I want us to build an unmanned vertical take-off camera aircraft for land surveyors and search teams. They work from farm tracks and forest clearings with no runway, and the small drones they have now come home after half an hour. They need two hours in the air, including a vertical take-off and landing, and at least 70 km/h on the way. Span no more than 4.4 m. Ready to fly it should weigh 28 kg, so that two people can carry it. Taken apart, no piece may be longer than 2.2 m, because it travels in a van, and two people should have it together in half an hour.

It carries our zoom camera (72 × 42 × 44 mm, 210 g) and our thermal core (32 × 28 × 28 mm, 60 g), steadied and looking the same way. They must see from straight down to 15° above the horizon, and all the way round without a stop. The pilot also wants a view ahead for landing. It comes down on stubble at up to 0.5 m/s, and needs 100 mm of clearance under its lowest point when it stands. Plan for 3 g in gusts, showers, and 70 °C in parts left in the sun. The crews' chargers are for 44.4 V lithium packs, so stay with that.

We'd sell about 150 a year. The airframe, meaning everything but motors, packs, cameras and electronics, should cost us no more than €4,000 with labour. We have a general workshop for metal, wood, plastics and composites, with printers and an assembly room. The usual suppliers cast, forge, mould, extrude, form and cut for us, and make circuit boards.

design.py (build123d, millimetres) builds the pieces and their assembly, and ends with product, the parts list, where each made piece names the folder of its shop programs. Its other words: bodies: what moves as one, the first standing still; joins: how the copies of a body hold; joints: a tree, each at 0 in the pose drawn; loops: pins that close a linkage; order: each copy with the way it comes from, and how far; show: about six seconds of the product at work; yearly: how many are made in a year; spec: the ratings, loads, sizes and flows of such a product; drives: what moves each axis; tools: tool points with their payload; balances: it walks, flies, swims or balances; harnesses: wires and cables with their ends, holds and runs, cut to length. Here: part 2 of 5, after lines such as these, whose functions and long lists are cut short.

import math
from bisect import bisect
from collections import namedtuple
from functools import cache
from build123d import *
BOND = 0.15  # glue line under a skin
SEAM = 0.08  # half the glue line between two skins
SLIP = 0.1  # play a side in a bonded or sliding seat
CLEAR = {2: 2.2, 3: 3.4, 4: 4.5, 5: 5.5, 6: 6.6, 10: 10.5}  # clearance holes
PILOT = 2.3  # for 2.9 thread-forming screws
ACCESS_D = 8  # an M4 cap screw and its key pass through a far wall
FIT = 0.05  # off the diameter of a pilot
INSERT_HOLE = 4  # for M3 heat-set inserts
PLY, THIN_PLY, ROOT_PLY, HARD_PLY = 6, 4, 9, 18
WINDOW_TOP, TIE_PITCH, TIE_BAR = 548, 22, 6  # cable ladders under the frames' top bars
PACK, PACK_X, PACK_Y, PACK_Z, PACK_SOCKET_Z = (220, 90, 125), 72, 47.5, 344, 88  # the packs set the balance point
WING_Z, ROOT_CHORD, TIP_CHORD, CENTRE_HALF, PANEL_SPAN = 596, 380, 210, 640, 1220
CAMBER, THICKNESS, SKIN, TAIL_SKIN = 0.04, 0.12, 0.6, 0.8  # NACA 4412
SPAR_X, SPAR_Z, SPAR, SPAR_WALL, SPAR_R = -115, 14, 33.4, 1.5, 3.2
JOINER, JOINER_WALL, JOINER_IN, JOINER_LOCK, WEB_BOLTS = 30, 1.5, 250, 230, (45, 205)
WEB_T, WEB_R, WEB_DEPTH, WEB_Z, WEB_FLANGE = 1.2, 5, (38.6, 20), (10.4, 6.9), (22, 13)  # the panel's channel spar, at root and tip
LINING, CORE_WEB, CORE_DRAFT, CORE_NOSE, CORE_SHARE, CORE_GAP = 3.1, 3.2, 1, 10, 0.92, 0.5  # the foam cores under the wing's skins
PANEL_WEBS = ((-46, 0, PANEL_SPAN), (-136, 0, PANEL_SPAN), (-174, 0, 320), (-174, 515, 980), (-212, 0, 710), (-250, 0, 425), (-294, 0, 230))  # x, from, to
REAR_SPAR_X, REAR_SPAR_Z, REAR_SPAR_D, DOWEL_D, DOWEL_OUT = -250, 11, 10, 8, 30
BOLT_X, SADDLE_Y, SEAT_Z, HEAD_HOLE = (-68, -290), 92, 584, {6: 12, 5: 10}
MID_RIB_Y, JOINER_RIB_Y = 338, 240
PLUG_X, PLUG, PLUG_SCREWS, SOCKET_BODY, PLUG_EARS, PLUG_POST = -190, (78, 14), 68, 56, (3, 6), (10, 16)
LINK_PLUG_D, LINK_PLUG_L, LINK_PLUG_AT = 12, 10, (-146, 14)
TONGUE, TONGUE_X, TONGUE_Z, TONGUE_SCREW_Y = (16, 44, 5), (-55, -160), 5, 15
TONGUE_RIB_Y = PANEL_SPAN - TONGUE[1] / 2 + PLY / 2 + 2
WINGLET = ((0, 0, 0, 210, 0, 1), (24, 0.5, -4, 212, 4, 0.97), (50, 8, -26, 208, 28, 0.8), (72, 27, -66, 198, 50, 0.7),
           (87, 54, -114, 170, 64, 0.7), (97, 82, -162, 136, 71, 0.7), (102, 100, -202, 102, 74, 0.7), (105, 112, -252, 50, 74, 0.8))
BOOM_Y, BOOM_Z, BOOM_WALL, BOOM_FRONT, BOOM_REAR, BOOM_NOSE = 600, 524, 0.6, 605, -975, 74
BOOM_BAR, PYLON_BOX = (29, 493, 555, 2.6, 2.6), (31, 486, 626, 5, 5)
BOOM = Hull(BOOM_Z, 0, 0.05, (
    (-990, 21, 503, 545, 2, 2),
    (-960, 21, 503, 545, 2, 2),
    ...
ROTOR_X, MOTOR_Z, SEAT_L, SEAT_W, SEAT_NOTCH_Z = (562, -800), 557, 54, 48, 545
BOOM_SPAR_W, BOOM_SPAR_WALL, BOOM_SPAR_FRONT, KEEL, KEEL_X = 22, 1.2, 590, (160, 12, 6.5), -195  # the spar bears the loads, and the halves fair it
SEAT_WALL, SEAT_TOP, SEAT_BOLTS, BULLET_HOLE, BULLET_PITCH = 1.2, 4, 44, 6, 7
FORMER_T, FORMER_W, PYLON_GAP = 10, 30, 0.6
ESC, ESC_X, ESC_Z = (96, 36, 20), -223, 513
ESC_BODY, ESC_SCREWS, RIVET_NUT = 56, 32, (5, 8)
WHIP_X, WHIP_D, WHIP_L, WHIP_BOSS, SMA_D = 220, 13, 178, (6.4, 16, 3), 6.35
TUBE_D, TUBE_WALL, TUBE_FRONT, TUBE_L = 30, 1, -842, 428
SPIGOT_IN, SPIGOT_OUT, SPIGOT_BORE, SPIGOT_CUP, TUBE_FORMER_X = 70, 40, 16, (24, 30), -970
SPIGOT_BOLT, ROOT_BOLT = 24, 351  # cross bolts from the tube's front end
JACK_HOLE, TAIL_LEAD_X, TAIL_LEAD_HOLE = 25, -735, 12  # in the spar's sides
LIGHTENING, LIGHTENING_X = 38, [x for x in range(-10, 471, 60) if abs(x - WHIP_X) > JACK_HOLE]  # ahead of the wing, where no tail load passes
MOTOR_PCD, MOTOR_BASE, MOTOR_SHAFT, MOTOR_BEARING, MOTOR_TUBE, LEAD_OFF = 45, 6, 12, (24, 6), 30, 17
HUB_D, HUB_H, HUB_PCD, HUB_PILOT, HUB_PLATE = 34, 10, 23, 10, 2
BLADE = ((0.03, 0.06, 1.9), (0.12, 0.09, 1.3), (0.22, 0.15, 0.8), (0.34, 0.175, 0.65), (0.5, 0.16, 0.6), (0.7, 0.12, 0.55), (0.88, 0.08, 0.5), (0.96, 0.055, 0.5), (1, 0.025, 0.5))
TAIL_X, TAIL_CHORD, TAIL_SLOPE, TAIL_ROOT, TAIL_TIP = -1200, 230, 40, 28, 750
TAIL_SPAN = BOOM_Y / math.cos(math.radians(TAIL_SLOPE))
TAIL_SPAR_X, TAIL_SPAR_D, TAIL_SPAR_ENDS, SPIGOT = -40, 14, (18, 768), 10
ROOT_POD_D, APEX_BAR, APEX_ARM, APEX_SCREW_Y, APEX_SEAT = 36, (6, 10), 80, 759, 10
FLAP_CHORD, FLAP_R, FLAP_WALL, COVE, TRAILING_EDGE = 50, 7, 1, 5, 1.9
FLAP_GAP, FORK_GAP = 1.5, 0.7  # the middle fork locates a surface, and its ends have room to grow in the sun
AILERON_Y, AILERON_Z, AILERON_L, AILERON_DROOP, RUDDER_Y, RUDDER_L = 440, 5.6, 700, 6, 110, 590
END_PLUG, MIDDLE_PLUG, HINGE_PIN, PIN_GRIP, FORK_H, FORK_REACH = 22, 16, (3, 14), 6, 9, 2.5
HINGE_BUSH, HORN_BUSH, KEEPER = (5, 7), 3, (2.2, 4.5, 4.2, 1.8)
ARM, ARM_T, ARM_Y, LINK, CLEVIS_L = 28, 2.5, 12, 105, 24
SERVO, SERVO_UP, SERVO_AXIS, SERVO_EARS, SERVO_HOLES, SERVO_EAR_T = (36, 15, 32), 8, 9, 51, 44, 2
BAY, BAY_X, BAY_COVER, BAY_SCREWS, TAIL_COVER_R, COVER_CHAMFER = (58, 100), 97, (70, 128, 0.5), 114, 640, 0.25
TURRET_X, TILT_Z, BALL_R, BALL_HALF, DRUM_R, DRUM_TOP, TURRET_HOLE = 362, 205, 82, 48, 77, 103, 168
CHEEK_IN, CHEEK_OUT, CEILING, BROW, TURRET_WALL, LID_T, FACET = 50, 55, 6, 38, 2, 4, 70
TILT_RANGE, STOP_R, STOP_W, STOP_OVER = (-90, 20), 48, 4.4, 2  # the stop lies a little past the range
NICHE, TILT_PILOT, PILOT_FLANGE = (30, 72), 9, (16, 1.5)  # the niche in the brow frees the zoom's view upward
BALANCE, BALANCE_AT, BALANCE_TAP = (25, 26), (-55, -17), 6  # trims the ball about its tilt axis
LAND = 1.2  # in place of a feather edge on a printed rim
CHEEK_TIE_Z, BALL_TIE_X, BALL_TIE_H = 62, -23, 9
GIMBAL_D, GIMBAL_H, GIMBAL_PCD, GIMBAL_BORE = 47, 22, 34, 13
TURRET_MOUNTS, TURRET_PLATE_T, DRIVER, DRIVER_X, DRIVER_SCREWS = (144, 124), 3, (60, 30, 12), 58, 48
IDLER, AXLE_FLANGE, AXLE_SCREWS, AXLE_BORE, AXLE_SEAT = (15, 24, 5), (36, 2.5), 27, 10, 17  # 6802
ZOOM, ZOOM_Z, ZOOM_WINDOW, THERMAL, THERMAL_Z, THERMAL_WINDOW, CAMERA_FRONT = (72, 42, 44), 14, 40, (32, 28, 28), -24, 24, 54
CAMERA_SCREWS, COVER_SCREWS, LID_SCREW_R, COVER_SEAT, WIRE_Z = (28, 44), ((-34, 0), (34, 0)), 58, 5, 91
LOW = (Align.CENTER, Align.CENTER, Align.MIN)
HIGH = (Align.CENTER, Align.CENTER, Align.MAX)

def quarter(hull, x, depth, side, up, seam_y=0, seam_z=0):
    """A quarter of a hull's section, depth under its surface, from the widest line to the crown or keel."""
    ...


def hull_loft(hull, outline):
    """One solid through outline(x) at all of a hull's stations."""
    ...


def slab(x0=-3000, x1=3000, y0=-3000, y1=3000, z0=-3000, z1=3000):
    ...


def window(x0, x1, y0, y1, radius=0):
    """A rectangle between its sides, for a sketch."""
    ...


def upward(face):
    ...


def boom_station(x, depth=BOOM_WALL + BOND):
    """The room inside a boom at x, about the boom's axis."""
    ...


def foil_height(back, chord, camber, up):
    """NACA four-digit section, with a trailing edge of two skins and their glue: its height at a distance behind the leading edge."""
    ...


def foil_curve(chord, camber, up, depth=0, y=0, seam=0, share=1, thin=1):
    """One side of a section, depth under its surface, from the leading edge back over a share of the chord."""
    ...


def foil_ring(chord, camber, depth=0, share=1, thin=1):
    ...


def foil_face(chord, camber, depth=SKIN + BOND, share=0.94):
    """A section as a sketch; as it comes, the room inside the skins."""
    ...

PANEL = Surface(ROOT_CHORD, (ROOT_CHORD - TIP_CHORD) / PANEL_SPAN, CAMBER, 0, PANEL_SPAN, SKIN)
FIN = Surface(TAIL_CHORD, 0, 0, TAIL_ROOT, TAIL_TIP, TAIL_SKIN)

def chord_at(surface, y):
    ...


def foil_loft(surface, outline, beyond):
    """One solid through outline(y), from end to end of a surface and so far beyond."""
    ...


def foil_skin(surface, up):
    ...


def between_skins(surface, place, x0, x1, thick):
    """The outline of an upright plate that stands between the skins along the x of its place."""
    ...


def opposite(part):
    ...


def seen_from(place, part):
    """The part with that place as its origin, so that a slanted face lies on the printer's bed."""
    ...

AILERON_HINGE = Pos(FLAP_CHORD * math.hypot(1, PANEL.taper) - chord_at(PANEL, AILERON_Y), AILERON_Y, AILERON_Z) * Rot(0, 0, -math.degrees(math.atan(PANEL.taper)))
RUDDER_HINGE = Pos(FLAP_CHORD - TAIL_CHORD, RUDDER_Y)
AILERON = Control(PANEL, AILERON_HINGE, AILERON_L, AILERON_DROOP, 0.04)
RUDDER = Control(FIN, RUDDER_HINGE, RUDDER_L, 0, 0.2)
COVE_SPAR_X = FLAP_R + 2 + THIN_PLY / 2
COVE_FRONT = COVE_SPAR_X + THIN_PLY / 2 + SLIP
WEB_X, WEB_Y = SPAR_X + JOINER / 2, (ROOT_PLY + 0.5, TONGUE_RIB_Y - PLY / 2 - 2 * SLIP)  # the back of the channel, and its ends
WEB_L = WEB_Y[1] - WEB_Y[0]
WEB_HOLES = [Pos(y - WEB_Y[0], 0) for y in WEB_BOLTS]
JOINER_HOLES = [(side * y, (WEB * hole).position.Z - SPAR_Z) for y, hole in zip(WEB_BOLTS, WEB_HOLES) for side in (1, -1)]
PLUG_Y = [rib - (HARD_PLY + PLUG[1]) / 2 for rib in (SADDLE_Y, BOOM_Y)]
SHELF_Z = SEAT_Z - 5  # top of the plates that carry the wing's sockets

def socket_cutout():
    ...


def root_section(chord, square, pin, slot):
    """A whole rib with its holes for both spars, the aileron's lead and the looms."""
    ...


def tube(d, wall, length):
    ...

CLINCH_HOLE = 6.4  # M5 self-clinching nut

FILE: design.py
def servo_bay(control):
    """The middle of the servo's opening, on the lower skin: z points out of the skin, and y along the hinge."""
    def under(x, y):
        spot = (control.hinge * Pos(BAY_X + x, ARM_Y + y)).position
        return Vector(spot.X, spot.Y, foil_height(-spot.X, chord_at(control.surface, spot.Y), control.surface.camber, -1))
    ahead, along = under(BAY[0] / 2, 0) - under(-BAY[0] / 2, 0), under(0, BAY[1] / 2) - under(0, -BAY[1] / 2)
    return Location(Plane(under(0, 0), ahead, along.cross(ahead)))


def bay_screws(control):
    return [servo_bay(control) * Pos(0, side * BAY_SCREWS / 2) for side in (-1, 1)]


def control_cutouts(control, up):
    """The control surface's bay and, in the lower skin, the servo's."""
    with BuildSketch() as cuts:
        with Locations(Pos(0, 0, -control.hinge.position.Z) * control.hinge):
            add(window(-2 * FLAP_CHORD, COVE, -THIN_PLY / 2, control.length + THIN_PLY / 2, 3.5))
            if up < 0:
                with Locations((BAY_X, ARM_Y)):
                    RectangleRounded(*BAY, 6)
    return cuts.sketch


def control_skin(control, up):
    with BuildPart() as skin:
        add(foil_skin(control.surface, up))
        extrude(control_cutouts(control, up), 60, both=True, mode=Mode.SUBTRACT)
        if up < 0:
            with Locations(bay_screws(control)):
                Hole(CLEAR[3] / 2, 3)
    return skin.part


def bay_cover_outline():
    with BuildSketch() as outline:
        RectangleRounded(*BAY_COVER[:2], 8)
        with Locations((LINK + 1 - BAY_X, 0)):  # the servo's arm swings here
            SlotOverall(38, 9, mode=Mode.SUBTRACT)
    return outline.sketch


def make_wing_servo_cover():
    with BuildPart() as cover:
        extrude(bay_cover_outline(), BAY_COVER[2])
        chamfer(cover.faces().sort_by(Axis.Z)[-1].edges(), COVER_CHAMFER)
        with GridLocations(0, BAY_SCREWS, 1, 2):
            Hole(CLEAR[3] / 2)
    return cover.part


def make_tail_servo_cover():  # the same blank, rolled to the tail's section
    with BuildPart() as cover:
        with BuildSketch(Plane.XZ), Locations((0, -TAIL_COVER_R)):
            Circle(TAIL_COVER_R + BAY_COVER[2])
            Circle(TAIL_COVER_R, mode=Mode.SUBTRACT)
        extrude(amount=BAY_COVER[1], both=True)
        extrude(bay_cover_outline(), 5, both=True, mode=Mode.INTERSECT)
        chamfer(cover.faces().sort_by(SortBy.AREA)[-2:].sort_by(Axis.Z)[-1].edges(), COVER_CHAMFER)
        with GridLocations(0, BAY_SCREWS, 1, 2):
            Hole(CLEAR[3] / 2)
    return cover.part


def make_left_top_skin():
    return control_skin(AILERON, 1)


def make_left_bottom_skin():
    return control_skin(AILERON, -1)


def make_right_top_skin():
    return opposite(make_left_top_skin())


def make_right_bottom_skin():
    return opposite(make_left_bottom_skin())


def make_joiner():
    with BuildPart() as joiner:
        Box(JOINER, 2 * JOINER_IN, JOINER)
        fillet(joiner.edges().filter_by(Axis.Y), JOINER_WALL)
        Box(JOINER - 2 * JOINER_WALL, 2 * JOINER_IN, JOINER - 2 * JOINER_WALL, mode=Mode.SUBTRACT)
        with GridLocations(0, 2 * JOINER_LOCK, 1, 2):  # drilled alike at both ends, so that one piece serves both wings
            Cylinder(CLINCH_HOLE / 2, JOINER, align=HIGH, mode=Mode.SUBTRACT)
        with Locations([Pos(0, y, z) * Rot(0, 90, 0) for y, z in JOINER_HOLES]):
            Hole(CLEAR[4] / 2)
            Cylinder(ACCESS_D / 2, JOINER, align=HIGH, mode=Mode.SUBTRACT)
    return joiner.part


def make_spar_web():  # a tapered channel, whose flanges are the spar's caps
    with BuildPart() as web:
        for x, depth, flange in zip((0, WEB_L), WEB_DEPTH, WEB_FLANGE):
            with BuildSketch(Plane.YZ.offset(x)):
                add(window(-depth / 2, depth / 2, 0, 50, WEB_R + WEB_T))
                add(window(WEB_T - depth / 2, depth / 2 - WEB_T, WEB_T, 50, WEB_R), mode=Mode.SUBTRACT)
                add(window(-50, 50, flange, 60), mode=Mode.SUBTRACT)
        loft(ruled=True)
        with Locations(WEB_HOLES):
            Hole(CLEAR[4] / 2)
    return web.part


def lining_curve(depth, y):
    return foil_curve(chord_at(PANEL, y), CAMBER, 1, SKIN + BOND + depth, y, share=0.94).trim(0.025, 1)


def under_lining(depth):
    """The room so deep under a panel's top skin, behind its nose."""
    def outline(y):
        top = lining_curve(depth, y)
        return Wire([top, *Wire.make_polygon([top @ 1, *[((top @ end).X, y, -20) for end in (1, 0)], top @ 0], close=False).edges()])
    return foil_loft(PANEL, outline, 0)


def core_plan():
    """A panel's core from above: its ends, the aileron's cove and the slots for the ribs."""
    slot = THIN_PLY / 2 + CORE_GAP
    with BuildSketch() as cuts:
        with Locations(Pos(0, 0, -AILERON_Z) * AILERON_HINGE):
            add(window(-100, COVE_FRONT + CORE_GAP, 0, AILERON_L))
            with Locations([(0, y) for y in (-THIN_PLY / 2, middle_hinge(AILERON), AILERON_L + THIN_PLY / 2)]):
                Rectangle(400, 2 * slot)
        add(window(-ROOT_CHORD, 0, JOINER_RIB_Y - slot, JOINER_RIB_Y + slot))
        add(window(WEB_X + CORE_GAP, 100, 0, PANEL_SPAN), mode=Mode.SUBTRACT)
    return (window(-ROOT_CHORD, 0, ROOT_PLY + 4, WEB_Y[1] - 3) - cuts.sketch).faces().sort_by(SortBy.AREA)[-1]


@cache
def make_left_core():  # as the centre wing's, but tapered, and slotted for the ribs
    low, high = (CORE_WEB / 2 + z * math.tan(math.radians(CORE_DRAFT)) for z in (-10, 50))
    with BuildPart() as room:
        add(under_lining(LINING))
        with BuildSketch(Plane.XZ), Locations((CORE_WEB / 2 - CORE_NOSE, 0)):
            Polygon((-low, -15), (20, -15), (20, 45), (-high, 45), align=None)
        extrude(amount=-PANEL_SPAN, mode=Mode.SUBTRACT)
        for y in (0, PANEL_SPAN):  # the rear web
            with BuildSketch(Plane.XZ.offset(-y)), Locations((CORE_WEB / 2 - CORE_SHARE * chord_at(PANEL, y), 0)):
                Polygon((-40, -15), (low, -15), (high, 45), (-40, 45), align=None)
        loft(ruled=True, mode=Mode.SUBTRACT)
        for x, start, stop in PANEL_WEBS:
            with BuildSketch(Plane.XZ.offset(-start)), Locations((x, 0)):
                Polygon((-low, -15), (low, -15), (high, 45), (-high, 45), align=None)
            extrude(amount=start - stop, mode=Mode.SUBTRACT)
        for y, depth, z in zip(WEB_Y, WEB_DEPTH, WEB_Z):  # the pad on the spar's upper cap
            with BuildSketch(Plane.XZ.offset(-y)), Locations((WEB_X + WEB_R, z + depth / 2 + BOND)):
                Polygon((0, 0), (8, 0), (10, 10), (-2, 10), align=None)
        loft(ruled=True, mode=Mode.SUBTRACT)
    with BuildPart() as core:
        add(foil_loft(PANEL, lambda y: Pos(0, y) * foil_ring(chord_at(PANEL, y), CAMBER, SKIN + BOND, CORE_SHARE), 0))
        add(room.part, mode=Mode.SUBTRACT)
        extrude(core_plan(), 50, both=True, mode=Mode.INTERSECT)
    return core.part


def make_right_core():
    return opposite(make_left_core())


def make_root_rib():
    with BuildPart() as rib:
        with BuildSketch(Plane.XZ):
            add(root_section(chord_at(PANEL, ROOT_PLY), JOINER, DOWEL_D - 2 * SLIP, 60))
        extrude(amount=ROOT_PLY / 2, both=True)
    return rib.part


def make_dowel():
    with BuildPart() as dowel:
        with Locations((0, 0, DOWEL_OUT)):
            Cylinder(DOWEL_D / 2 - SLIP, DOWEL_OUT + ROOT_PLY + 3, align=HIGH)
        chamfer(dowel.edges().sort_by(Axis.Z)[-1], 1)
    return dowel.part


def make_joiner_rib():
    with BuildPart() as rib:
        with BuildSketch(Plane.XZ):
            add(between_skins(PANEL, Pos(0, JOINER_RIB_Y), 22 - chord_at(PANEL, JOINER_RIB_Y), SPAR_X - JOINER / 2 - SLIP, THIN_PLY))
            with Locations((-170, 13)):
                SlotOverall(60, 16, mode=Mode.SUBTRACT)
        extrude(amount=THIN_PLY / 2, both=True)
    return rib.part


def aileron_rib_outline(along, rear):
    """A rib square to the aileron's hinge, from the spar web back."""
    place = AILERON_HINGE * Pos(0, along)
    front = (WEB_X - place.position.X) * math.hypot(1, PANEL.taper) - 0.4
    return between_skins(PANEL, place, rear, front, THIN_PLY)


def servo_cutout(droop):
    with BuildSketch() as cutout:
        with Locations(Rot(0, 0, droop) * Pos(LINK + SERVO_AXIS - SERVO[0] / 2, 0)):
            Rectangle(SERVO[0] + 0.5, SERVO[1] + 0.5)
            with GridLocations(SERVO_HOLES, 0, 2, 1):
                Circle(CLEAR[3] / 2)
    return cutout.sketch


def hinge_rib(outline, *cutouts):
    with BuildPart() as rib:
        with BuildSketch(Plane.XZ):
            add(outline)
            Circle(HINGE_BUSH[0] / 2 + SLIP / 2, mode=Mode.SUBTRACT)
            for cutout in cutouts:
                add(cutout, mode=Mode.SUBTRACT)
        extrude(amount=THIN_PLY / 2, both=True)
    return rib.part


def make_wing_servo_rib():
    return hinge_rib(aileron_rib_outline(-THIN_PLY / 2, 15 - FLAP_CHORD), servo_cutout(AILERON_DROOP))


def make_wing_hinge_rib():
    return hinge_rib(aileron_rib_outline(AILERON_L + THIN_PLY / 2, 15 - FLAP_CHORD))


def middle_hinge(control):
    """How far along the hinge it is."""
    return control.length / 2


def forked_rib(outline, droop):  # its fork carries a control surface's middle pin
    with BuildPart() as rib:
        with BuildSketch(Plane.XZ):
            add(outline)
            add(window(-FORK_REACH, COVE_FRONT + 2, -FORK_H / 2, FORK_H / 2, 1))
            with Locations(Rot(0, 0, droop) * Pos(-FORK_REACH, 0)):
                SlotCenterToCenter(2 * FORK_REACH + 1, HINGE_PIN[0] + 3 * SLIP, mode=Mode.SUBTRACT)
        extrude(amount=THIN_PLY / 2, both=True)
    return rib.part


def make_panel_rib():
    return forked_rib(aileron_rib_outline(middle_hinge(AILERON), COVE_FRONT), AILERON_DROOP)


COVE_SPAR = Pos(COVE_SPAR_X, 0) * Rot(0, 0, 90)


def cove_spar(control):  # closes the skins ahead of a control surface
    with BuildPart() as spar:
        with BuildSketch(Plane.XZ):
            add(between_skins(control.surface, control.hinge * COVE_SPAR, SLIP, control.length - SLIP, THIN_PLY))
            with Locations((middle_hinge(control), FORK_H / 2 + SLIP)):
                Rectangle(THIN_PLY + 2 * SLIP, 2 * FORK_H, align=(Align.CENTER, Align.MAX), mode=Mode.SUBTRACT)
        extrude(amount=THIN_PLY / 2, both=True)
    return spar.part


def make_wing_cove_spar():
    return cove_spar(AILERON)


def tongue_slots():
    with BuildSketch() as slots:
        with Locations([(x, TONGUE_Z) for x in TONGUE_X]):
            Rectangle(TONGUE[0] + 2 * SLIP, TONGUE[2] + 2 * SLIP)
    return slots.sketch


def slotted_rib(y):  # two of these hold the winglet's tongues
    with BuildPart() as rib:
        with BuildSketch(Plane.XZ):
            add(foil_face(chord_at(PANEL, y + PLY / 2), CAMBER))
            add(tongue_slots(), mode=Mode.SUBTRACT)
        extrude(amount=PLY / 2, both=True)
    return rib.part


def make_tip_rib():
    return slotted_rib(PANEL_SPAN - PLY / 2)


def make_tongue_rib():
    return slotted_rib(TONGUE_RIB_Y)


def make_tip_tongue():
    with BuildPart() as tongue:
        with BuildSketch():
            RectangleRounded(*TONGUE[:2], 3)
        extrude(amount=TONGUE[2] / 2, both=True)
        with GridLocations(0, 2 * TONGUE_SCREW_Y, 1, 2):
            Hole(1.5)
    return tongue.part


WINGLET_SEAT, WINGLET_WALL = TONGUE_Z + TONGUE[2] / 2 + 2, 1.5


def make_left_winglet():
    rows = [(Pos(x, y, z) * Rot(cant, 0, 0), chord, thin) for y, z, x, chord, cant, thin in WINGLET]
    with BuildPart() as hollow:  # as far as the bend, with a boss for each tongue
        add(Solid.make_loft([place * Pos(-2, 0) * foil_ring(chord - 3, CAMBER, WINGLET_WALL * chord / TIP_CHORD, 0.84, thin) for place, chord, thin in rows]))
        split(bisect_by=Plane(rows[3][0] * Pos(0, -1) * Rot(90, 0, 0)))
        for x in TONGUE_X:
            add(slab(x - TONGUE[0] / 2 - 3, x + TONGUE[0] / 2 + 3, y1=TONGUE[1] / 2 + 4), mode=Mode.SUBTRACT)
    with BuildPart() as winglet:
        add(Solid.make_loft([place * foil_ring(chord, CAMBER, thin=thin) for place, chord, thin in rows]))
        add(hollow.part, mode=Mode.SUBTRACT)
        with BuildSketch(Plane.XZ):
            add(tongue_slots())
        extrude(amount=-TONGUE[1] / 2 - 1, mode=Mode.SUBTRACT)
        with Locations([(x, TONGUE_SCREW_Y, WINGLET_SEAT) for x in TONGUE_X]):
            Cylinder(CLEAR[3] / 2, 3, align=HIGH, mode=Mode.SUBTRACT)
            Cylinder(3.5, 20, align=LOW, mode=Mode.SUBTRACT)
    return winglet.part


def make_right_winglet():
    return opposite(make_left_winglet())


# ---------------------------------------------------------------- Control surfaces

def flap_section(depth=0, length=FLAP_CHORD):
    """A round nose about the hinge and a straight wedge behind it."""
    wedge = math.asin((FLAP_R - TRAILING_EDGE / 2) / FLAP_CHORD)
    radius = FLAP_R - depth
    x, y, end = -radius * math.sin(wedge), radius * math.cos(wedge), radius / math.cos(wedge) - length * math.tan(wedge)
    with BuildSketch() as section:
        with BuildLine():
            ThreePointArc((x, -y), (radius, 0), (x, y))
            Polyline((x, y), (-length, end), (-length, -end), (x, -y))
        make_face()
    return upward(section.face())


def flap_profile():
    return (flap_section() - flap_section(FLAP_WALL, 42)).face()


def flap(control):
    with BuildPart() as surface:
        extrude(flap_profile(), middle_hinge(control) - MIDDLE_PLUG / 2 - END_PLUG - FLAP_GAP)
    return surface.part


def make_aileron():
    return flap(AILERON)


def make_ruddervator():
    return flap(RUDDER)


PIN_BORE = HINGE_PIN[0] + SLIP
KEEPER_AT = Pos(0, PIN_BORE / 2 + SLIP, HINGE_PIN[1] - THIN_PLY - FLAP_GAP + KEEPER[2] / 2 + SLIP) * Rot(90, 0, 0)


def make_end_plug():  # with its keeper screw out, the pin draws back into the pocket and the surface comes off
    with BuildPart() as plug:
        extrude(flap_section(), END_PLUG)
        extrude(flap_section(FLAP_WALL + SLIP, 32), END_PLUG + SPIGOT)
        with BuildSketch(Plane.XY.offset(1.5)):
            add(flap_section(FLAP_WALL + 1.3, 29) & window(-FLAP_CHORD, -5.5, -FLAP_R, FLAP_R))
        extrude(amount=END_PLUG + SPIGOT, mode=Mode.SUBTRACT)
        Hole(PIN_BORE / 2, PIN_GRIP + 1)
        add(slab(-3.5, 3.5, y1=PIN_BORE / 2 + SLIP, z0=PIN_GRIP, z1=PIN_GRIP + HINGE_PIN[1] + 0.5), mode=Mode.SUBTRACT)
        with Locations(KEEPER_AT):
            Hole(0.85)
    return plug.part


def make_hinge_bush():  # blind, so that the pin cannot wander
    with BuildPart() as bush:
        Cylinder(HINGE_BUSH[0] / 2, HINGE_BUSH[1], align=HIGH)
        Hole(PIN_BORE / 2, THIN_PLY + 0.5)
    return bush.part


def make_middle_plug():
    with BuildPart() as plug:
        extrude(flap_section(), MIDDLE_PLUG / 2, both=True)
        extrude(flap_section(FLAP_WALL + SLIP, 32), MIDDLE_PLUG / 2 + SPIGOT, both=True)
        add(slab(-FORK_REACH - 2.5, z0=-THIN_PLY / 2 - FORK_GAP, z1=THIN_PLY / 2 + FORK_GAP), mode=Mode.SUBTRACT)
        Hole(HINGE_PIN[0] / 2 + SLIP)
    return plug.part


def make_horn_plug():
    with BuildPart() as plug:
        add(make_end_plug())
        with BuildSketch(Plane.XY.offset(ARM_Y - FLAP_GAP)):
            Polygon((-22, 3), (0, 3), (0, 10), (3.5, ARM), (-3, ARM + 1.8), align=None)
            with Locations((0, ARM)):
                Circle(3.5)
                Circle(HORN_BUSH / 2 + SLIP / 2, mode=Mode.SUBTRACT)
        extrude(amount=ARM_T / 2, both=True)
    return plug.part


def make_mirrored_horn_plug():
    return opposite(make_horn_plug())


# ---------------------------------------------------------------- Tail (right panel; the left one is its mirror image)

TUBE_END = TUBE_FRONT - TUBE_L - TAIL_X
ROOT_BOLT_X = TUBE_FRONT - ROOT_BOLT - TAIL_X


def make_right_tail_top_skin():
    return control_skin(RUDDER, 1)


def make_right_tail_bottom_skin():
    return control_skin(RUDDER, -1)


def make_left_tail_top_skin():
    return opposite(make_right_tail_top_skin())


def make_left_tail_bottom_skin():
    return opposite(make_right_tail_bottom_skin())


def tail_rib_outline():
    with BuildSketch() as rib:
        with Locations((TAIL_CHORD - FLAP_CHORD, 0)):
            add(foil_face(TAIL_CHORD, 0, TAIL_SKIN + BOND))
            with Locations((TAIL_SPAR_X, 0)):
                Circle(TAIL_SPAR_D / 2 + SLIP, mode=Mode.SUBTRACT)
    return rib.sketch


def tail_rib_window():
    return window(45, 120, -6, 6, 5)


def make_tail_servo_rib():
    return hinge_rib(tail_rib_outline(), servo_cutout(0))


def make_tail_middle_rib():
    front = TAIL_CHORD - FLAP_CHORD + TAIL_SPAR_X - TAIL_SPAR_D / 2 - SLIP
    return forked_rib(between_skins(FIN, RUDDER_HINGE, COVE_FRONT, front, THIN_PLY) - tail_rib_window(), 0)


def make_tail_hinge_rib():
    return hinge_rib(tail_rib_outline(), tail_rib_window())


def make_tail_cove_spar():
    return cove_spar(RUDDER)


def nose_strip_section():
    return upward((foil_face(TAIL_CHORD, 0, TAIL_SKIN + BOND) & window(-CORE_NOSE, 0, -20, 20)).face())


def make_nose_strip():  # both skins lap on it behind their seam
    with BuildPart() as strip:
        extrude(nose_strip_section(), RUDDER_L / 2 - CORE_GAP, both=True)
    return strip.part


def make_tail_spar():
    with BuildPart() as spar:
        add(tube(TAIL_SPAR_D, 1, TAIL_SPAR_ENDS[1] - TAIL_SPAR_ENDS[0]))
        with Locations(Pos(0, 0, APEX_SCREW_Y - TAIL_SPAR_ENDS[0]) * Rot(90, 0, 0)):
            Hole(CLEAR[3] / 2)
    return spar.part


def make_tail_root():
    radius, mouth = ROOT_POD_D / 2, 20
    with BuildPart() as root:
        with BuildSketch():
            with BuildLine():
                Polyline((-TAIL_CHORD - 6, 3), (-TAIL_CHORD - 6, 0), (mouth, 0), (mouth, radius), (-110, radius))
                TangentArc((-110, radius), (-TAIL_CHORD - 6, 3), tangent=(-1, 0))
            make_face()
            mirror(about=Plane.XZ, mode=Mode.REPLACE)
        revolve(axis=Axis.X)
        with BuildSketch(Plane.XZ):
            add(foil_face(TAIL_CHORD, 0, 0, 1))
        extrude(amount=-TAIL_ROOT)
        with BuildSketch(Plane.XZ.offset(-TAIL_ROOT)):
            add(foil_face(TAIL_CHORD, 0, TAIL_SKIN + BOND))
        extrude(amount=-SPIGOT)
        with Locations((ROOT_BOLT_X, 0)):
            Cylinder(5.5, ROOT_POD_D + 2)
            Hole(CLEAR[4] / 2)
        with Locations(Plane.YZ.offset(mouth)):
            CounterSinkHole(TUBE_D / 2 + 2 * SLIP, TUBE_D / 2 + 1, mouth - TUBE_END, 90)
            Hole(LINK_PLUG_D / 2 + SLIP, mouth - TUBE_END + 20)
        with BuildSketch():
            Polygon((TUBE_END - 8, 0), (TUBE_END - 8, -7), (-90, 2.5 - radius), (-145, 3.5 - radius), (-190, -9.5), (-218, 0), align=None)
        revolve(axis=Axis.X, mode=Mode.SUBTRACT)
        with BuildSketch(Plane.XZ.offset(9)):  # the servo's lead comes down here
            Polygon((TUBE_END - 8, -9), (TUBE_END - 8, 9), (-165, 4.5), (-165, -4.5), align=None)
        extrude(amount=-60, mode=Mode.SUBTRACT)
        with BuildSketch(Plane.XZ.offset(-TAIL_SPAR_ENDS[0])), Locations((TAIL_SPAR_X, 0)):
            Circle(TAIL_SPAR_D / 2 + SLIP)
        extrude(amount=-40, mode=Mode.SUBTRACT)
    return root.part


def make_right_apex_cap():
    mitre = Plane(Pos(0, TAIL_SPAN - TAIL_TIP - SLIP) * Rot(90 - TAIL_SLOPE, 0, 0))
    with BuildPart() as hollows:
        with BuildSketch(Plane.XZ.offset(SPIGOT)):
            add(foil_face(TAIL_CHORD, 0, TAIL_SKIN + 1.4, 0.88))
            with Locations((TAIL_SPAR_X, 0)):
                Rectangle(TAIL_SPAR_D + 6, 40, mode=Mode.SUBTRACT)
        extrude(amount=-70)
        split(bisect_by=mitre.offset(2.4))
    with BuildPart() as cap:
        with BuildSketch(Plane.XZ):
            add(foil_face(TAIL_CHORD, 0, 0, 1))
        extrude(amount=-60)
        with BuildSketch(Plane.XZ):
            add(foil_face(TAIL_CHORD, 0, TAIL_SKIN + BOND))
        extrude(amount=SPIGOT)
        split(bisect_by=mitre)
        add(hollows.part, mode=Mode.SUBTRACT)
        with Locations(Pos(TAIL_SPAR_X, 0) * Rot(90, 0, 0)):
            Hole(TAIL_SPAR_D / 2 + SLIP)
        with Locations((TAIL_SPAR_X, APEX_SCREW_Y - TAIL_TIP, APEX_SEAT)):
            Cylinder(CLEAR[3] / 2, APEX_SEAT, align=HIGH, mode=Mode.SUBTRACT)
            Cylinder(3.5, 10, align=LOW, mode=Mode.SUBTRACT)
    return seen_from(Rot(-TAIL_SLOPE, 0, 0), cap.part)


def make_left_apex_cap():
    return opposite(make_right_apex_cap())


APEX_SCREWS = [Rot(side * TAIL_SLOPE, 0, 0) * Pos(0, side * (APEX_SCREW_Y - TAIL_SPAN), APEX_BAR[1] / 2) for side in (1, -1)]


def make_apex_plate():
    slope, half = math.radians(TAIL_SLOPE), APEX_BAR[1] / 2
    ends = [(APEX_ARM * math.cos(slope) + edge * math.sin(slope), edge * math.cos(slope) - APEX_ARM * math.sin(slope)) for edge in (-half, half)]
    with BuildPart() as plate:
        with BuildSketch(Plane.YZ) as vee:
            Polygon((0, -half / math.cos(slope)), *ends, (0, half / math.cos(slope)), *[(-y, z) for y, z in ends[::-1]], align=None)
            fillet(vee.vertices(), 3)
        extrude(amount=APEX_BAR[0] / 2, both=True)
        with Locations(APEX_SCREWS):
            Hole(1.5, APEX_BAR[1])
    return plate.part


# ---------------------------------------------------------------- Booms

MOTOR_SCREW_OFF = MOTOR_PCD / 2 * math.cos(math.radians(45))
WHIP_NOTCH_Z, WHIP_Z = 494.6, BOOM_BAR[1] + BOOM_WALL + BOND - WHIP_BOSS[2]


def boom_cutouts():
    """Seen from the side, about the boom's axis: the wing's seat, both motor seats, the whip's boss and the controller's window."""
    stations = [ROOT_CHORD * (k / 20) ** 2 for k in range(1, 21)]
    underside = [(-back, WING_Z - BOOM_Z + foil_height(back, ROOT_CHORD, CAMBER, -1) - PYLON_GAP) for back in stations]
    with BuildSketch() as cuts:
        with BuildLine():
            Spline(underside)
            Polyline(underside[0], (7, underside[0][1] + 9), (7, 120), (-ROOT_CHORD - 20, 120), (-ROOT_CHORD - 20, underside[-1][1]), underside[-1])
        make_face()
        for x in ROTOR_X:
            add(window(x - SEAT_L / 2 - 4, x + SEAT_L / 2 + 4, SEAT_NOTCH_Z - BOOM_Z, 45, 4.5))
        add(window(WHIP_X - WHIP_BOSS[1] / 2 - 4, WHIP_X + WHIP_BOSS[1] / 2 + 4, -45, WHIP_NOTCH_Z - BOOM_Z, 4.5))
        with Locations((ESC_X, ESC_Z - BOOM_Z)):
            RectangleRounded(ESC[0] + 1, ESC[1] + 1, 4.5)
    return cuts.sketch


@cache
def make_left_boom_half():
    def outline(x):
        curves = [quarter(BOOM, x, depth, 1, up, seam_y=SEAM) for depth in (0, BOOM_WALL) for up in (1, -1)]
        return Wire([curves[0], curves[1], Edge.make_line(curves[1] @ 1, curves[3] @ 1), curves[3], curves[2], Edge.make_line(curves[2] @ 1, curves[0] @ 1)])
    with BuildPart() as half:
        add(hull_loft(BOOM, outline))
        add(slab(BOOM_REAR, BOOM_FRONT), mode=Mode.INTERSECT)
        with BuildSketch(Plane.XZ):
            add(boom_cutouts())
        extrude(amount=50, both=True, mode=Mode.SUBTRACT)
        with Locations([(x, MOTOR_SCREW_OFF) for x in ROTOR_X]), GridLocations(2 * MOTOR_SCREW_OFF, 0, 2, 1):
            Cylinder(ACCESS_D / 2, 50, align=HIGH, mode=Mode.SUBTRACT)
    return half.part


def make_right_boom_half():
    return opposite(make_left_boom_half())


def make_boom_nose():
    with BuildPart() as nose:
        for depth, spigot, length, mode in ((0, BOOM_WALL + BOND, BOOM_NOSE, Mode.ADD), (2.2, 2.2, BOOM_NOSE - 2, Mode.SUBTRACT)):
            for share, size in ((0, 1), (0.25, 0.97), (0.5, 0.87), (0.72, 0.69), (0.9, 0.43), (1, 0.12)):
                with BuildSketch(Plane.YZ.offset(share * length)):
                    add(boom_station(BOOM_FRONT, depth).scale(size))
            loft(mode=mode)
            with BuildSketch(Plane.YZ):
                add(boom_station(BOOM_FRONT, spigot))
            extrude(amount=-SPIGOT, mode=mode)
    return nose.part


def boom_spar_outline(grown=0):
    """Flat sides for the controllers and motor seats; top and bottom are crowned, and both halves lap on them at their seams."""
    half = BOOM_SPAR_W / 2 + grown
    with BuildSketch() as outline:
        add(boom_station(ROTOR_X[0], BOOM_WALL + BOND - grown) & window(-half, half, -50, 50))
        fillet([corner for corner in outline.vertices() if abs(corner.X) > 1], 2 + grown)
    return upward(outline.face())


def boom_spar_section():
    return (boom_spar_outline() - boom_spar_outline(-BOOM_SPAR_WALL)).face()

# x, z, diameter and wall
BOOM_SPAR_HOLES = [*[(x + off * SEAT_BOLTS / 2, 0, CLEAR[3], side) for x in ROTOR_X for off in (-1, 1) for side in (-1, 1)],
                   *[(ESC_X + off * ESC_SCREWS / 2, ESC_Z - BOOM_Z, RIVET_NUT[0], side) for off in (-1, 1) for side in (-1, 1)],
                   *[(x, 0, LIGHTENING, side) for x in LIGHTENING_X for side in (-1, 1)],
                   (WHIP_X, 0, JACK_HOLE, -1), (TAIL_LEAD_X, 0, TAIL_LEAD_HOLE, 1)]


def make_boom_spar():
    with BuildPart() as spar:
        with BuildSketch(Plane.YZ.offset(TUBE_FRONT)):
            add(boom_spar_section())
        extrude(amount=BOOM_SPAR_FRONT - TUBE_FRONT)
        for x, z, d, side in BOOM_SPAR_HOLES:
            with Locations(Pos(x, 0, z) * Rot(-90 * side, 0, 0)):
                Cylinder(d / 2, BOOM_SPAR_W, align=LOW, mode=Mode.SUBTRACT)
        with Locations((WHIP_X, 0)):
            Cylinder(CLEAR[6] / 2, 50, align=HIGH, mode=Mode.SUBTRACT)
    return spar.part


def make_keel_strip():  # backs the seam where the pylon is deeper than the spar
    with BuildPart() as strip:
        Box(*KEEL, align=HIGH)
    return strip.part


def motor_seat_section():
    """A table with two cheeks that straddle the spar, and two skirts that close the notch in the halves."""
    top = MOTOR_Z - BOOM_Z
    with BuildSketch() as section:
        add(window(-SEAT_W / 2, SEAT_W / 2, SEAT_NOTCH_Z - BOOM_Z + BOND, top, 0.5))
        add(window(SEAT_WALL - SEAT_W / 2, SEAT_W / 2 - SEAT_WALL, 0, top - SEAT_TOP, 1), mode=Mode.SUBTRACT)
        add(window(-SEAT_CHEEK, SEAT_CHEEK, -6, top, 0.5))
        add(boom_spar_outline(SLIP), mode=Mode.SUBTRACT)
    return section.face()


SEAT_CHEEK = BOOM_SPAR_W / 2 + SLIP + SEAT_WALL


def make_motor_seat():
    with BuildPart() as seat:
        with BuildSketch(Plane.YZ):
            add(motor_seat_section())
        extrude(amount=SEAT_L / 2, both=True)
        with PolarLocations(MOTOR_PCD / 2, 4, 45):
            Hole(CLEAR[4] / 2)
        with Locations((0, LEAD_OFF)), GridLocations(BULLET_PITCH, 0, 3, 1):
            Hole(BULLET_HOLE / 2)
        with Locations(Plane.XZ), GridLocations(SEAT_BOLTS, 0, 2, 1):
            Hole(CLEAR[3] / 2)
    return seat.part


FORMER_TAP = 12


def pylon_former(x):  # a stirrup round the spar
    top = SEAT_Z - BOOM_Z
    with BuildPart() as former:
        with BuildSketch(Plane.YZ):
            add(boom_station(x, BOOM_WALL + FIT))
            add(window(-FORMER_W / 2, FORMER_W / 2, -50, top, 2), mode=Mode.INTERSECT)
            add(boom_spar_outline(SLIP), mode=Mode.SUBTRACT)
            add(window(-8, 8, top - FORMER_TAP - 11, top - FORMER_TAP, 3), mode=Mode.SUBTRACT)
        extrude(amount=FORMER_T / 2, both=True)
        with Locations((0, 0, top)):
            Hole(2.5, FORMER_TAP + 1)
    return former.part


def make_front_pylon_former():
    return pylon_former(BOLT_X[0] + FORMER_T / 2)


def make_rear_pylon_former():
    return pylon_former(BOLT_X[1])


def make_pylon_shelf():  # closes the pylon from former to former, and keeps its walls from buckling
    front = BOLT_X[0] - FORMER_T / 2 - BOND
    side = [(x - PLUG_X, round((boom_station(x) & window(-50, 50, SHELF_Z - BOOM_Z, 150)).bounding_box().max.X, 2))
            for x in (BOLT_X[1] + FORMER_T / 2 + BOND, front - 40, front)]
    with BuildPart() as shelf:
        with BuildSketch(Plane.XZ):
            Polygon(*[(x, -half) for x, half in side], *side[::-1], align=None)
            with GridLocations(PLUG[0] + 56, 0, 2, 1):  # finger holes
                SlotOverall(42, 30, mode=Mode.SUBTRACT)
            with Locations((0, BOOM_Y - PLUG_Y[1])):
                add(socket_cutout(), mode=Mode.SUBTRACT)
        extrude(amount=THIN_PLY / 2, both=True)
    return shelf.part


WHIP_JACK_Z = WHIP_Z + WHIP_BOSS[2] + BOOM_SPAR_WALL + 0.3  # in the hollow of the spar's floor


def make_tube_former():  # closes the halves round the tail tube
    with BuildPart() as former:
        with BuildSketch(Plane.YZ):
            add(boom_station(TUBE_FORMER_X))
            Circle(TUBE_D / 2 + SLIP, mode=Mode.SUBTRACT)
        extrude(amount=PLY / 2, both=True)
    return former.part


SPIGOT_D = BOOM_SPAR_W - 2 * BOOM_SPAR_WALL - 2 * SLIP, TUBE_D - 2 * TUBE_WALL - 2 * SLIP
# Place and diameter: the rear motor seat's bolts, and the tube's bolt in either boom
SPIGOT_HOLES = [*[(Pos(0, 0, ROTOR_X[1] - TUBE_FRONT + off * SEAT_BOLTS / 2) * Rot(90, 0, 0), CLEAR[3]) for off in (-1, 1)],
                *[(Rot(0, 0, side * TAIL_SLOPE) * Pos(0, 0, -SPIGOT_BOLT) * Rot(0, 90, 0), CLEAR[4]) for side in (-1, 1)]]


def make_tail_spigot():  # joins the tail tube to the spar; z runs forward
    with BuildPart() as spigot:
        Cylinder(SPIGOT_D[0] / 2, SPIGOT_IN, align=LOW)
        chamfer(spigot.edges().sort_by(Axis.Z)[-1], 0.5)
        Cylinder(SPIGOT_D[1] / 2, SPIGOT_OUT, align=HIGH)
        with Locations(Pos(0, 0, -SPIGOT_OUT) * Rot(180, 0, 0)):
            CounterBoreHole(SPIGOT_BORE / 2, SPIGOT_CUP[0] / 2, SPIGOT_CUP[1])
        for place, d in SPIGOT_HOLES:
            with Locations(place):
                Hole(d / 2)
    return spigot.part


def make_tail_tube():
    with BuildPart() as pipe:
        add(tube(TUBE_D, TUBE_WALL, TUBE_L))
        with Locations([Pos(0, 0, z) * Rot(0, 90, 0) for z in (SPIGOT_BOLT, ROOT_BOLT)]):
            Hole(CLEAR[4] / 2)
    return pipe.part


def make_tube_bung():
    with BuildPart() as bung:
        Cylinder(TUBE_D / 2 - TUBE_WALL - SLIP, ROOT_PLY, align=HIGH)
        Hole(LINK_PLUG_D / 2 + SLIP)
    return bung.part


def make_hub_plate():
    with BuildPart() as plate:
        Cylinder(HUB_D / 2, HUB_PLATE, align=LOW)
        Hole(HUB_PILOT / 2)
        with PolarLocations(HUB_PCD / 2, 4, 45):
            Hole(CLEAR[3] / 2)
    return plate.part


# ---------------------------------------------------------------- Turret, about the middle of its ball

LID_TURNS = 70, 180, 290
LID_SCREWS = [Rot(0, turn, 0) * Pos(LID_SCREW_R, BALL_HALF - 2) * Rot(-90, 0, 0) for turn in LID_TURNS]
SLIP_RING_SCREWS = [Rot(0, 0, turn) * Pos(9.3, 0) for turn in (60, 180, 300)]


def gimbal_screws():
    return PolarLocations(GIMBAL_PCD / 2, 4, 45)


def half_chord(radius, off_centre):
    return math.sqrt(radius ** 2 - off_centre ** 2)


def turret_form(depth):
    """The drum that runs into the ball."""
    with BuildPart() as form:
        with BuildSketch(Plane.XZ):
            Circle(BALL_R - depth)
            add(window(0, DRUM_R - depth, 0, DRUM_TOP - depth))
            add(window(0, 200, -200, 200), mode=Mode.INTERSECT)
        revolve(axis=Axis.Z)
    return form.part


def make_yoke():
    half, top = NICHE
    with BuildPart() as hood:
        add(turret_form(TURRET_WALL / 2) & slab(x0=half_chord(BALL_R + 3, top), y0=-half - TURRET_WALL, y1=half + TURRET_WALL, z0=BROW, z1=top + TURRET_WALL))
        Cylinder(half_chord(BALL_R + 1.5, half), 2 * CHEEK_IN, rotation=(90, 0, 180), mode=Mode.SUBTRACT)
    with BuildPart() as yoke:
        add(turret_form(0) & slab(y0=-CHEEK_OUT, y1=CHEEK_OUT))
        add(turret_form(TURRET_WALL) & slab(y0=-CHEEK_IN, y1=CHEEK_IN, z1=DRUM_TOP - CEILING), mode=Mode.SUBTRACT)
        add(slab(y0=-CHEEK_IN, y1=CHEEK_IN, z1=BROW), mode=Mode.SUBTRACT)
        add(hood.part)
        add(slab(x0=0, y0=-half, y1=half, z1=top), mode=Mode.SUBTRACT)
        with BuildSketch(Plane.XZ):  # a land round each cheek, and windows with a bar between them for a cable tie
            add(window(-BALL_R, BALL_R, -BALL_R, BROW))
            Circle(half_chord(BALL_R, CHEEK_IN + LAND), mode=Mode.SUBTRACT)
            Rectangle(2 * half_chord(DRUM_R, CHEEK_IN + LAND), BROW, align=(Align.CENTER, Align.MIN), mode=Mode.SUBTRACT)
            with Locations((0, CHEEK_TIE_Z)), GridLocations(26 + TIE_BAR, 0, 2, 1):
                RectangleRounded(26, 36, 10)
        extrude(amount=CHEEK_OUT, both=True, mode=Mode.SUBTRACT)
        with Locations((0, 0, DRUM_TOP)):
            Hole(4 + SLIP, CEILING)
            with gimbal_screws():
                Hole(CLEAR[3] / 2, CEILING)
        with Locations(Plane.XZ), Locations((0, WIRE_Z)):
            Hole(5)
        with Locations(Plane.XZ.offset(CHEEK_OUT)):  # reamed in line for the axle and the tilt motor's pilot
            CounterBoreHole(GIMBAL_BORE / 2, AXLE_SEAT / 2, 10)
        with Locations(Plane.XZ), Locations(*COVER_SCREWS):
            Hole(INSERT_HOLE / 2)
        with Locations(Plane.XZ.offset(-CHEEK_OUT)), gimbal_screws():
            Hole(CLEAR[3] / 2, 10)
        with Locations(Plane.XZ.offset(CHEEK_OUT)), GridLocations(AXLE_SCREWS, 0, 2, 1):
            Hole(INSERT_HOLE / 2, 10)
        with Locations(Plane.XZ.offset(-CHEEK_OUT)), Locations((0, -STOP_R)):
            Hole(INSERT_HOLE / 2, 10)
        with Locations(Plane.XZ.offset(-CHEEK_OUT)), Locations((0, GIMBAL_PCD / 2)):  # the tilt motor's leads
            Hole(5, 10)
    return yoke.part


def make_cheek_cover():
    with BuildPart() as cover:
        add(turret_form(0) & slab(y0=CHEEK_OUT))
        add(turret_form(TURRET_WALL), mode=Mode.SUBTRACT)
        with BuildSketch(Plane.XZ.offset(-CHEEK_OUT)), Locations(*COVER_SCREWS):
            Circle(5.5)
        add(extrude(amount=-30, mode=Mode.PRIVATE) & turret_form(TURRET_WALL / 2))
        with Locations(Plane.XZ.offset(-CHEEK_OUT - COVER_SEAT)), Locations(*COVER_SCREWS):
            Hole(CLEAR[3] / 2)
            Cylinder(3.5, 30, align=HIGH, mode=Mode.SUBTRACT)
    return cover.part


def ball_form(depth):
    with BuildPart() as form:
        Sphere(BALL_R - depth, rotation=(90, 0, 180))
        add(slab(x1=FACET - 2 * depth, y0=depth - BALL_HALF, y1=BALL_HALF), mode=Mode.INTERSECT)
    return form.part


BALL_MOUTH = half_chord(BALL_R - TURRET_WALL, BALL_HALF - LID_T - LAND)
# x, z and the width of what each post carries
BALL_POSTS = [*[(x, z, size[1]) for size, z in ((ZOOM, ZOOM_Z), (THERMAL, THERMAL_Z)) for x in CAMERA_SCREWS], (*BALANCE_AT, BALANCE[1])]


def make_camera_ball():
    with BuildPart() as ball:
        add(ball_form(0))
        add(ball_form(TURRET_WALL), mode=Mode.SUBTRACT)
        with BuildSketch(Plane.XZ):
            Circle(BALL_MOUTH)
            add(window(FACET - 2 * TURRET_WALL, BALL_R, -BALL_R, BALL_R), mode=Mode.SUBTRACT)
        extrude(amount=-BALL_HALF, mode=Mode.SUBTRACT)
        with BuildSketch(Plane.XY), Locations((BALL_TIE_X, -BALL_HALF)):  # bridge for a cable tie
            add(window(-5, 5, 1, BALL_TIE_H))
            add(window(-2.5, 2.5, BALL_TIE_H - 6, BALL_TIE_H - 2.5), mode=Mode.SUBTRACT)
        extrude(amount=2, both=True)
        for place in LID_SCREWS:  # ribs for the lid's screws
            add(slab(-4, 30, -4, 4, -2 * BALL_HALF, 0).moved(place) & ball_form(TURRET_WALL / 2))
        add(slab(y0=BALL_HALF - LID_T), mode=Mode.SUBTRACT)
        with Locations(LID_SCREWS):
            Hole(PILOT / 2, 12)
        with Locations(Plane.XZ.offset(BALL_HALF)):
            Cylinder(IDLER[1] / 2 + 4, IDLER[2] + 2, align=HIGH)
            CounterBoreHole(IDLER[1] / 2 - 1, IDLER[1] / 2, IDLER[2], 10)  # seat of the 6802 bearing
            for x, z, width in BALL_POSTS:
                post = BALL_HALF - width / 2
                with Locations((x, z)):
                    Cylinder(5.5, post, align=HIGH)
                    CounterBoreHole(CLEAR[3] / 2, 3.3, post - 4, post)
        for d, z in ((ZOOM_WINDOW, ZOOM_Z), (THERMAL_WINDOW, THERMAL_Z)):
            with Locations(Plane.YZ.offset(FACET)), Locations((0, z)):
                CounterBoreHole(d / 2 - 2, d / 2 + SLIP, 2, 8)
    return ball.part


LID_FLOOR = 3


def make_ball_lid():  # its cup takes the tilt motor
    depth = GIMBAL_H - CHEEK_IN + BALL_HALF
    with BuildPart() as lid:
        add(ball_form(0) & slab(y0=BALL_HALF - LID_T))
        with Locations(Pos(0, BALL_HALF) * Rot(-90, 0, 0)):
            Cylinder(half_chord(BALL_R, BALL_HALF - LID_T + LAND), LID_T, align=HIGH, mode=Mode.INTERSECT)
            Cylinder(GIMBAL_D / 2 + 1 + TURRET_WALL, depth + LID_FLOOR, align=HIGH)
            CounterBoreHole((GIMBAL_D + SLIP) / 2, GIMBAL_D / 2 + 1, depth - 3, depth)  # the floor's rim centres the rotor
            with gimbal_screws():
                Hole(CLEAR[3] / 2)
        with BuildSketch(Plane.XZ.offset(LID_T - BALL_HALF)):  # a spigot centres it in the ball, between the ribs
            Circle(BALL_MOUTH - SLIP / 2)
            Circle(BALL_MOUTH - TURRET_WALL, mode=Mode.SUBTRACT)
            Polygon((0, 0), (BALL_R, -50), (BALL_R, 50), align=None, mode=Mode.SUBTRACT)
            with Locations([Rot(0, 0, -turn) * Pos(BALL_MOUTH, 0) for turn in LID_TURNS]):
                Rectangle(10, 9, mode=Mode.SUBTRACT)
        extrude(amount=2)
        with Locations(LID_SCREWS):
            Hole(CLEAR[3] / 2)
            Cylinder(3.3, 5, align=LOW, mode=Mode.SUBTRACT)
        for width, deep, mode in ((STOP_W + 4, LID_T + 2, Mode.ADD), (STOP_W, LID_T, Mode.SUBTRACT)):  # the stop screw's groove
            with BuildSketch(Plane.XZ.offset(-BALL_HALF)):
                SlotArc(Edge.make_circle(STOP_R, start_angle=-90 - TILT_RANGE[1] - STOP_OVER, end_angle=-90 - TILT_RANGE[0] + STOP_OVER), width)
            extrude(amount=deep, mode=mode)
    return lid.part


def make_balance_weight():
    with BuildPart() as weight:
        Cylinder(BALANCE[0] / 2, BALANCE[1], align=LOW)
        Hole(1.5, BALANCE_TAP)
        Hole(1.25, BALANCE_TAP + 1)
    return weight.part


AXLE_NECK = CHEEK_OUT - BALL_HALF


def make_tilt_axle():
    with BuildPart() as axle:
        Cylinder(AXLE_FLANGE[0] / 2, AXLE_FLANGE[1], align=HIGH)
        Cylinder((AXLE_SEAT - FIT) / 2, AXLE_NECK, align=LOW)
        Cylinder(IDLER[0] / 2, AXLE_NECK + IDLER[2] + 0.5, align=LOW)  # seat of the 6802 bearing
        chamfer(axle.edges().sort_by(Axis.Z)[-1], 0.5)
        Hole(AXLE_BORE / 2)
        with GridLocations(AXLE_SCREWS, 0, 2, 1):
            Hole(CLEAR[3] / 2)
    return axle.part


def make_tilt_pilot():  # centres the tilt motor's stator on the axle's line
    with BuildPart() as pilot:
        Cylinder(PILOT_FLANGE[0] / 2, PILOT_FLANGE[1], align=HIGH)
        Cylinder((GIMBAL_BORE - FIT) / 2, TILT_PILOT, align=LOW)
        chamfer(pilot.edges().sort_by(Axis.Z)[-1], 0.5)
        Hole(AXLE_BORE / 2)
    return pilot.part


def make_turret_plate():
    with BuildPart() as plate:
        with BuildSketch():
            RectangleRounded(TURRET_MOUNTS[0] + 18, TURRET_MOUNTS[1] + 18, 9)
            Circle(GIMBAL_BORE / 2, mode=Mode.SUBTRACT)
            with Locations(SLIP_RING_SCREWS):
                Circle(1, mode=Mode.SUBTRACT)
            with GridLocations(0, 94, 1, 2):
                SlotOverall(112, 32, mode=Mode.SUBTRACT)
            with Locations((DRIVER_X, 0)):
                RectangleRounded(26, DRIVER_SCREWS - 14, 10, mode=Mode.SUBTRACT)
            with Locations((-52, 0)):
                RectangleRounded(38, 46, 10, mode=Mode.SUBTRACT)
            with GridLocations(*TURRET_MOUNTS, 2, 2):
                Circle(CLEAR[4] / 2, mode=Mode.SUBTRACT)
            with gimbal_screws():
                Circle(CLEAR[3] / 2, mode=Mode.SUBTRACT)
            with Locations((DRIVER_X, 0)), GridLocations(0, DRIVER_SCREWS, 1, 2):
                Circle(CLEAR[3] / 2, mode=Mode.SUBTRACT)
        extrude(amount=TURRET_PLATE_T)
    return plate.part


# ---------------------------------------------------------------- Bought units

def bearing_heights(size):
    return 2, size[1] - 9 - MOTOR_BEARING[1]


def make_motor_base(size):
    d, height = size
    with BuildPart() as base:
        Cylinder(d / 2 - 1, MOTOR_BASE, align=LOW)
        Cylinder(MOTOR_TUBE / 2, height - 9, align=LOW)
        Hole(MOTOR_BEARING[0] / 2 - 2)
        with Locations([(0, 0, z) for z in bearing_heights(size)]):
            Cylinder(MOTOR_BEARING[0] / 2, MOTOR_BEARING[1], align=LOW, mode=Mode.SUBTRACT)
        with PolarLocations(MOTOR_PCD / 2, 4, 45):
            Hole(2)
        with PolarLocations(d / 2 - 7, 12):
            Hole(d / 24)
    return base.part


def make_motor_stator(size):
    d, height = size
    with BuildPart() as stator:
        with BuildSketch(Plane.XY.offset(MOTOR_BASE + 2)):
            Circle(d / 2 - 4.5)
            Circle(MOTOR_TUBE / 2, mode=Mode.SUBTRACT)
            with PolarLocations(d / 2 - 9, 18):
                Rectangle(14, 2, mode=Mode.SUBTRACT)
        extrude(amount=height - MOTOR_BASE - 11)
    return stator.part


def make_motor_bearing():
    return tube(MOTOR_BEARING[0], (MOTOR_BEARING[0] - MOTOR_SHAFT) / 2, MOTOR_BEARING[1])


def make_motor_bell(size):
    d, height = size
    with BuildPart() as bell:
        with BuildSketch(Plane.XZ):
            Polygon((0, 0.7), (8, 0.7), (8, 1.9), (MOTOR_SHAFT / 2 - 0.02, 1.9), (MOTOR_SHAFT / 2 - 0.02, height - 8.9), (8, height - 8.9), (8, height - 8), (HUB_D / 2, height - 8),
                    (HUB_D / 2, height - 5), (d / 2 - 4, height - 6), (d / 2 - 4, MOTOR_BASE + 1), (d / 2, MOTOR_BASE + 1), (d / 2, height - 5), (d / 2 - 2, height - 3),
                    (HUB_D / 2, height - 2), (HUB_D / 2, height), (HUB_PILOT / 2 - 0.02, height), (HUB_PILOT / 2 - 0.02, height + 5), (0, height + 5), align=None)
        revolve(axis=Axis.Z)
        with BuildSketch(Plane.XY.offset(height)), PolarLocations((d / 2 - 5 + HUB_D / 2) / 2 + 0.5, 6):
            RectangleRounded(d / 2 - HUB_D / 2 - 9, d / 5, 3)
        extrude(amount=-7, mode=Mode.SUBTRACT)
        with Locations((0, 0, height)), PolarLocations(HUB_PCD / 2, 4, 45):
            Hole(1.5, 8)
    return bell.part


def make_propeller(d, pitch, hand):
    """Pulls toward +z when it turns anticlockwise (hand 1) or clockwise (hand -1)."""
    sections = []
    for share, width, thin in BLADE:
        radius, chord = share * d / 2, width * d / 2
        twist = min(math.degrees(math.atan(pitch / (2 * math.pi * radius))), 85 * share)
        sections.append(Pos(radius, 0, HUB_H / 2) * Rot(twist, 0, 90) * Pos(0.45 * chord, 0, -CAMBER * chord * thin) * foil_ring(chord, CAMBER, thin=thin))
    blade = Solid.make_loft(sections)
    with BuildPart() as propeller:
        Cylinder(HUB_D / 2, HUB_H, rotation=(0, 0, 90), align=LOW)
        with PolarLocations(0, 2):
            add(blade if hand > 0 else blade.mirror(Plane.XZ))
        Hole(HUB_PILOT / 2)
        with PolarLocations(HUB_PCD / 2, 4, 45):
            Hole(1.6)
    return propeller.part


ESC_SUPPLY, ESC_SIGNAL, ESC_PHASES = (ESC_BODY / 2, -6, 7), (ESC_BODY / 2, 11, 7), (-ESC_BODY / 2, 0, 7)


def make_controller():  # its plugs lie under the ends of the heat sink
    with BuildPart() as controller:
        with BuildSketch(Plane.XY.offset(ESC[2])):
            RectangleRounded(*ESC[:2], 4)
        extrude(amount=-5)
        Box(ESC_BODY, *ESC[1:], align=LOW)
        for mouth, socket in ((ESC_SUPPLY, (16, 16, 8.6)), (ESC_SIGNAL, (9, 6.2, 5))):  # XT60 and JST PH 2
            with Locations(mouth):
                Box(*socket, mode=Mode.SUBTRACT)
        with Locations(Pos(ESC_SUPPLY) * Pos(-1, 0) * Rot(0, -90, 0)), GridLocations(0, 7.2, 1, 2):
            Cylinder(2.1, 7, align=LOW)
        with Locations(Pos(ESC_PHASES) * Rot(0, -90, 0)), GridLocations(0, BULLET_PITCH, 1, 3):  # 4 mm bullet sockets
            Hole(2, 7)
        with GridLocations(ESC_SCREWS, 0, 2, 1):
            Hole(3.5, 0.6)
        with Locations((0, 0, ESC[2])):
            with GridLocations(0, 20, 1, 2), GridLocations(0, 4, 1, 3):
                Box(ESC[0] - 10, 2, 3, align=HIGH, mode=Mode.SUBTRACT)
            with GridLocations(ESC_SCREWS, 0, 2, 1):
                Hole(CLEAR[3] / 2)
    return controller.part


def make_servo_case():
    with BuildPart() as case:
        with Locations((SERVO_AXIS - SERVO[0] / 2, 0)):
            with Locations((0, 0, SERVO_UP)):
                Box(*SERVO, align=HIGH)
            Box(SERVO_EARS, SERVO[1] - 3, SERVO_EAR_T, align=LOW)
            with GridLocations(SERVO_HOLES, 0, 2, 1):
                Hole(CLEAR[3] / 2)
        with Locations((0, 0, SERVO_UP)):
            Hole(3.03, 6)
    return case.part


def make_servo_arm():
    with BuildPart() as arm:
        with BuildSketch(Plane.XY.offset(ARM_Y)):
            Circle(5)
            Polygon((0, -4.5), (ARM, -3), (ARM, 3), (0, 4.5), align=None)
            with Locations((ARM, 0)):
                Circle(3)
                Circle(1.05, mode=Mode.SUBTRACT)
        extrude(amount=ARM_T / 2, both=True)
        with Locations((0, 0, SERVO_UP + SLIP)):
            Cylinder(4.5, ARM_Y - SERVO_UP, align=LOW)
            Cylinder(3, 6, align=HIGH)
            Cylinder(2.5, ARM_Y - SERVO_UP + 3, align=LOW)
    return arm.part


def make_clevis():  # its pin along z, its shank along x
    with BuildPart() as clevis:
        with BuildSketch(), Locations((6, 0)):
            SlotOverall(17, 5)
        extrude(amount=3.5, both=True)
        with Locations(Plane.YZ.offset(CLEVIS_L)):
            Cylinder(2.4, 12, align=HIGH)
            Hole(1.5, 10)
        Box(22, 10, ARM_T + 0.3, mode=Mode.SUBTRACT)
        Hole(1)
        Cylinder(CLEAR[2] / 2, 5, align=LOW, mode=Mode.SUBTRACT)
    return clevis.part


def make_gimbal_stator():
    with BuildPart() as stator:
        Cylinder(GIMBAL_D / 2, 7, align=LOW)
        Cylinder(GIMBAL_D / 2 - 3.5, GIMBAL_H - 6, align=LOW)
        Hole(GIMBAL_BORE / 2)
        with gimbal_screws():
            Hole(1.5, 6)
    return stator.part


def make_gimbal_rotor():
    with BuildPart() as rotor:
        with Locations((0, 0, GIMBAL_H)):
            Cylinder(GIMBAL_D / 2, GIMBAL_H - 7.5, align=HIGH)
            Hole(GIMBAL_BORE / 2)
            with gimbal_screws():
                Hole(1.5, 5.6)
        Cylinder(GIMBAL_D / 2 - 3.45, GIMBAL_H - 5.95, align=LOW, mode=Mode.SUBTRACT)
    return rotor.part


SLIP_RING_L = 22


def make_slip_ring():
    with BuildPart() as ring:
        Cylinder(12, 2, align=LOW)
        Cylinder(GIMBAL_BORE / 2 - SLIP, SLIP_RING_L, align=HIGH)
        with Locations((0, 0, -SLIP_RING_L)):
            Hole(4.05, 8)
        with Locations(SLIP_RING_SCREWS):
            Hole(CLEAR[2] / 2)
    return ring.part


def make_slip_ring_rotor():
    with BuildPart() as rotor:
        with Locations((0, 0, 7.95 - SLIP_RING_L)):
            Cylinder(4, 27, align=HIGH)
    return rotor.part


def make_camera(size, lens):
    with BuildPart() as camera:
        with Locations((CAMERA_FRONT - size[0] / 2, 0)):
            Box(*size)
        chamfer(camera.edges().filter_by(Axis.X), 3)
        with Locations(Plane.YZ.offset(CAMERA_FRONT)):
            Cylinder(lens / 2 - 3, 10, align=LOW)
        with Locations(Plane.XZ.offset(size[1] / 2)), Locations([(x, 0) for x in CAMERA_SCREWS]):
            Hole(1.5, 5)
    return camera.part


def make_round(d, length):
    with BuildPart() as rod:
        Cylinder(d / 2, length, align=LOW)
    return rod.part


def make_module(size, pitch, through=False):
    """A cased electronic unit with two holes for M3 screws, right through it or tapped in its underside."""
    with BuildPart() as module:
        with BuildSketch():
            RectangleRounded(*size[:2], 3)
        extrude(amount=size[2])
        chamfer(module.edges().group_by(Axis.Z)[-1], 1)
        with GridLocations(pitch, 0, 2, 1):
            if through:
                Hole(CLEAR[3] / 2)
            else:
                Hole(1.5, 6)
    return module.part


def make_pack():
    with BuildPart() as pack:
        Box(*PACK, align=LOW)
        fillet(pack.edges().filter_by(Axis.Y), 4)
        with Locations((PACK[0] / 2, 0, PACK_SOCKET_Z)):  # SB50
            Box(30, 36, 16.5, mode=Mode.SUBTRACT)
            with Locations((-8, 0)), GridLocations(0, 12, 1, 2):
                Box(15, 7, 2)
        with Locations((PACK[0] / 2, 0, PACK[2])):  # a sunk handle
            Box(56, 76, 48, mode=Mode.SUBTRACT)
            with Locations((-8, 0)):
                Box(8, 76, 5, align=HIGH)
    return pack.part
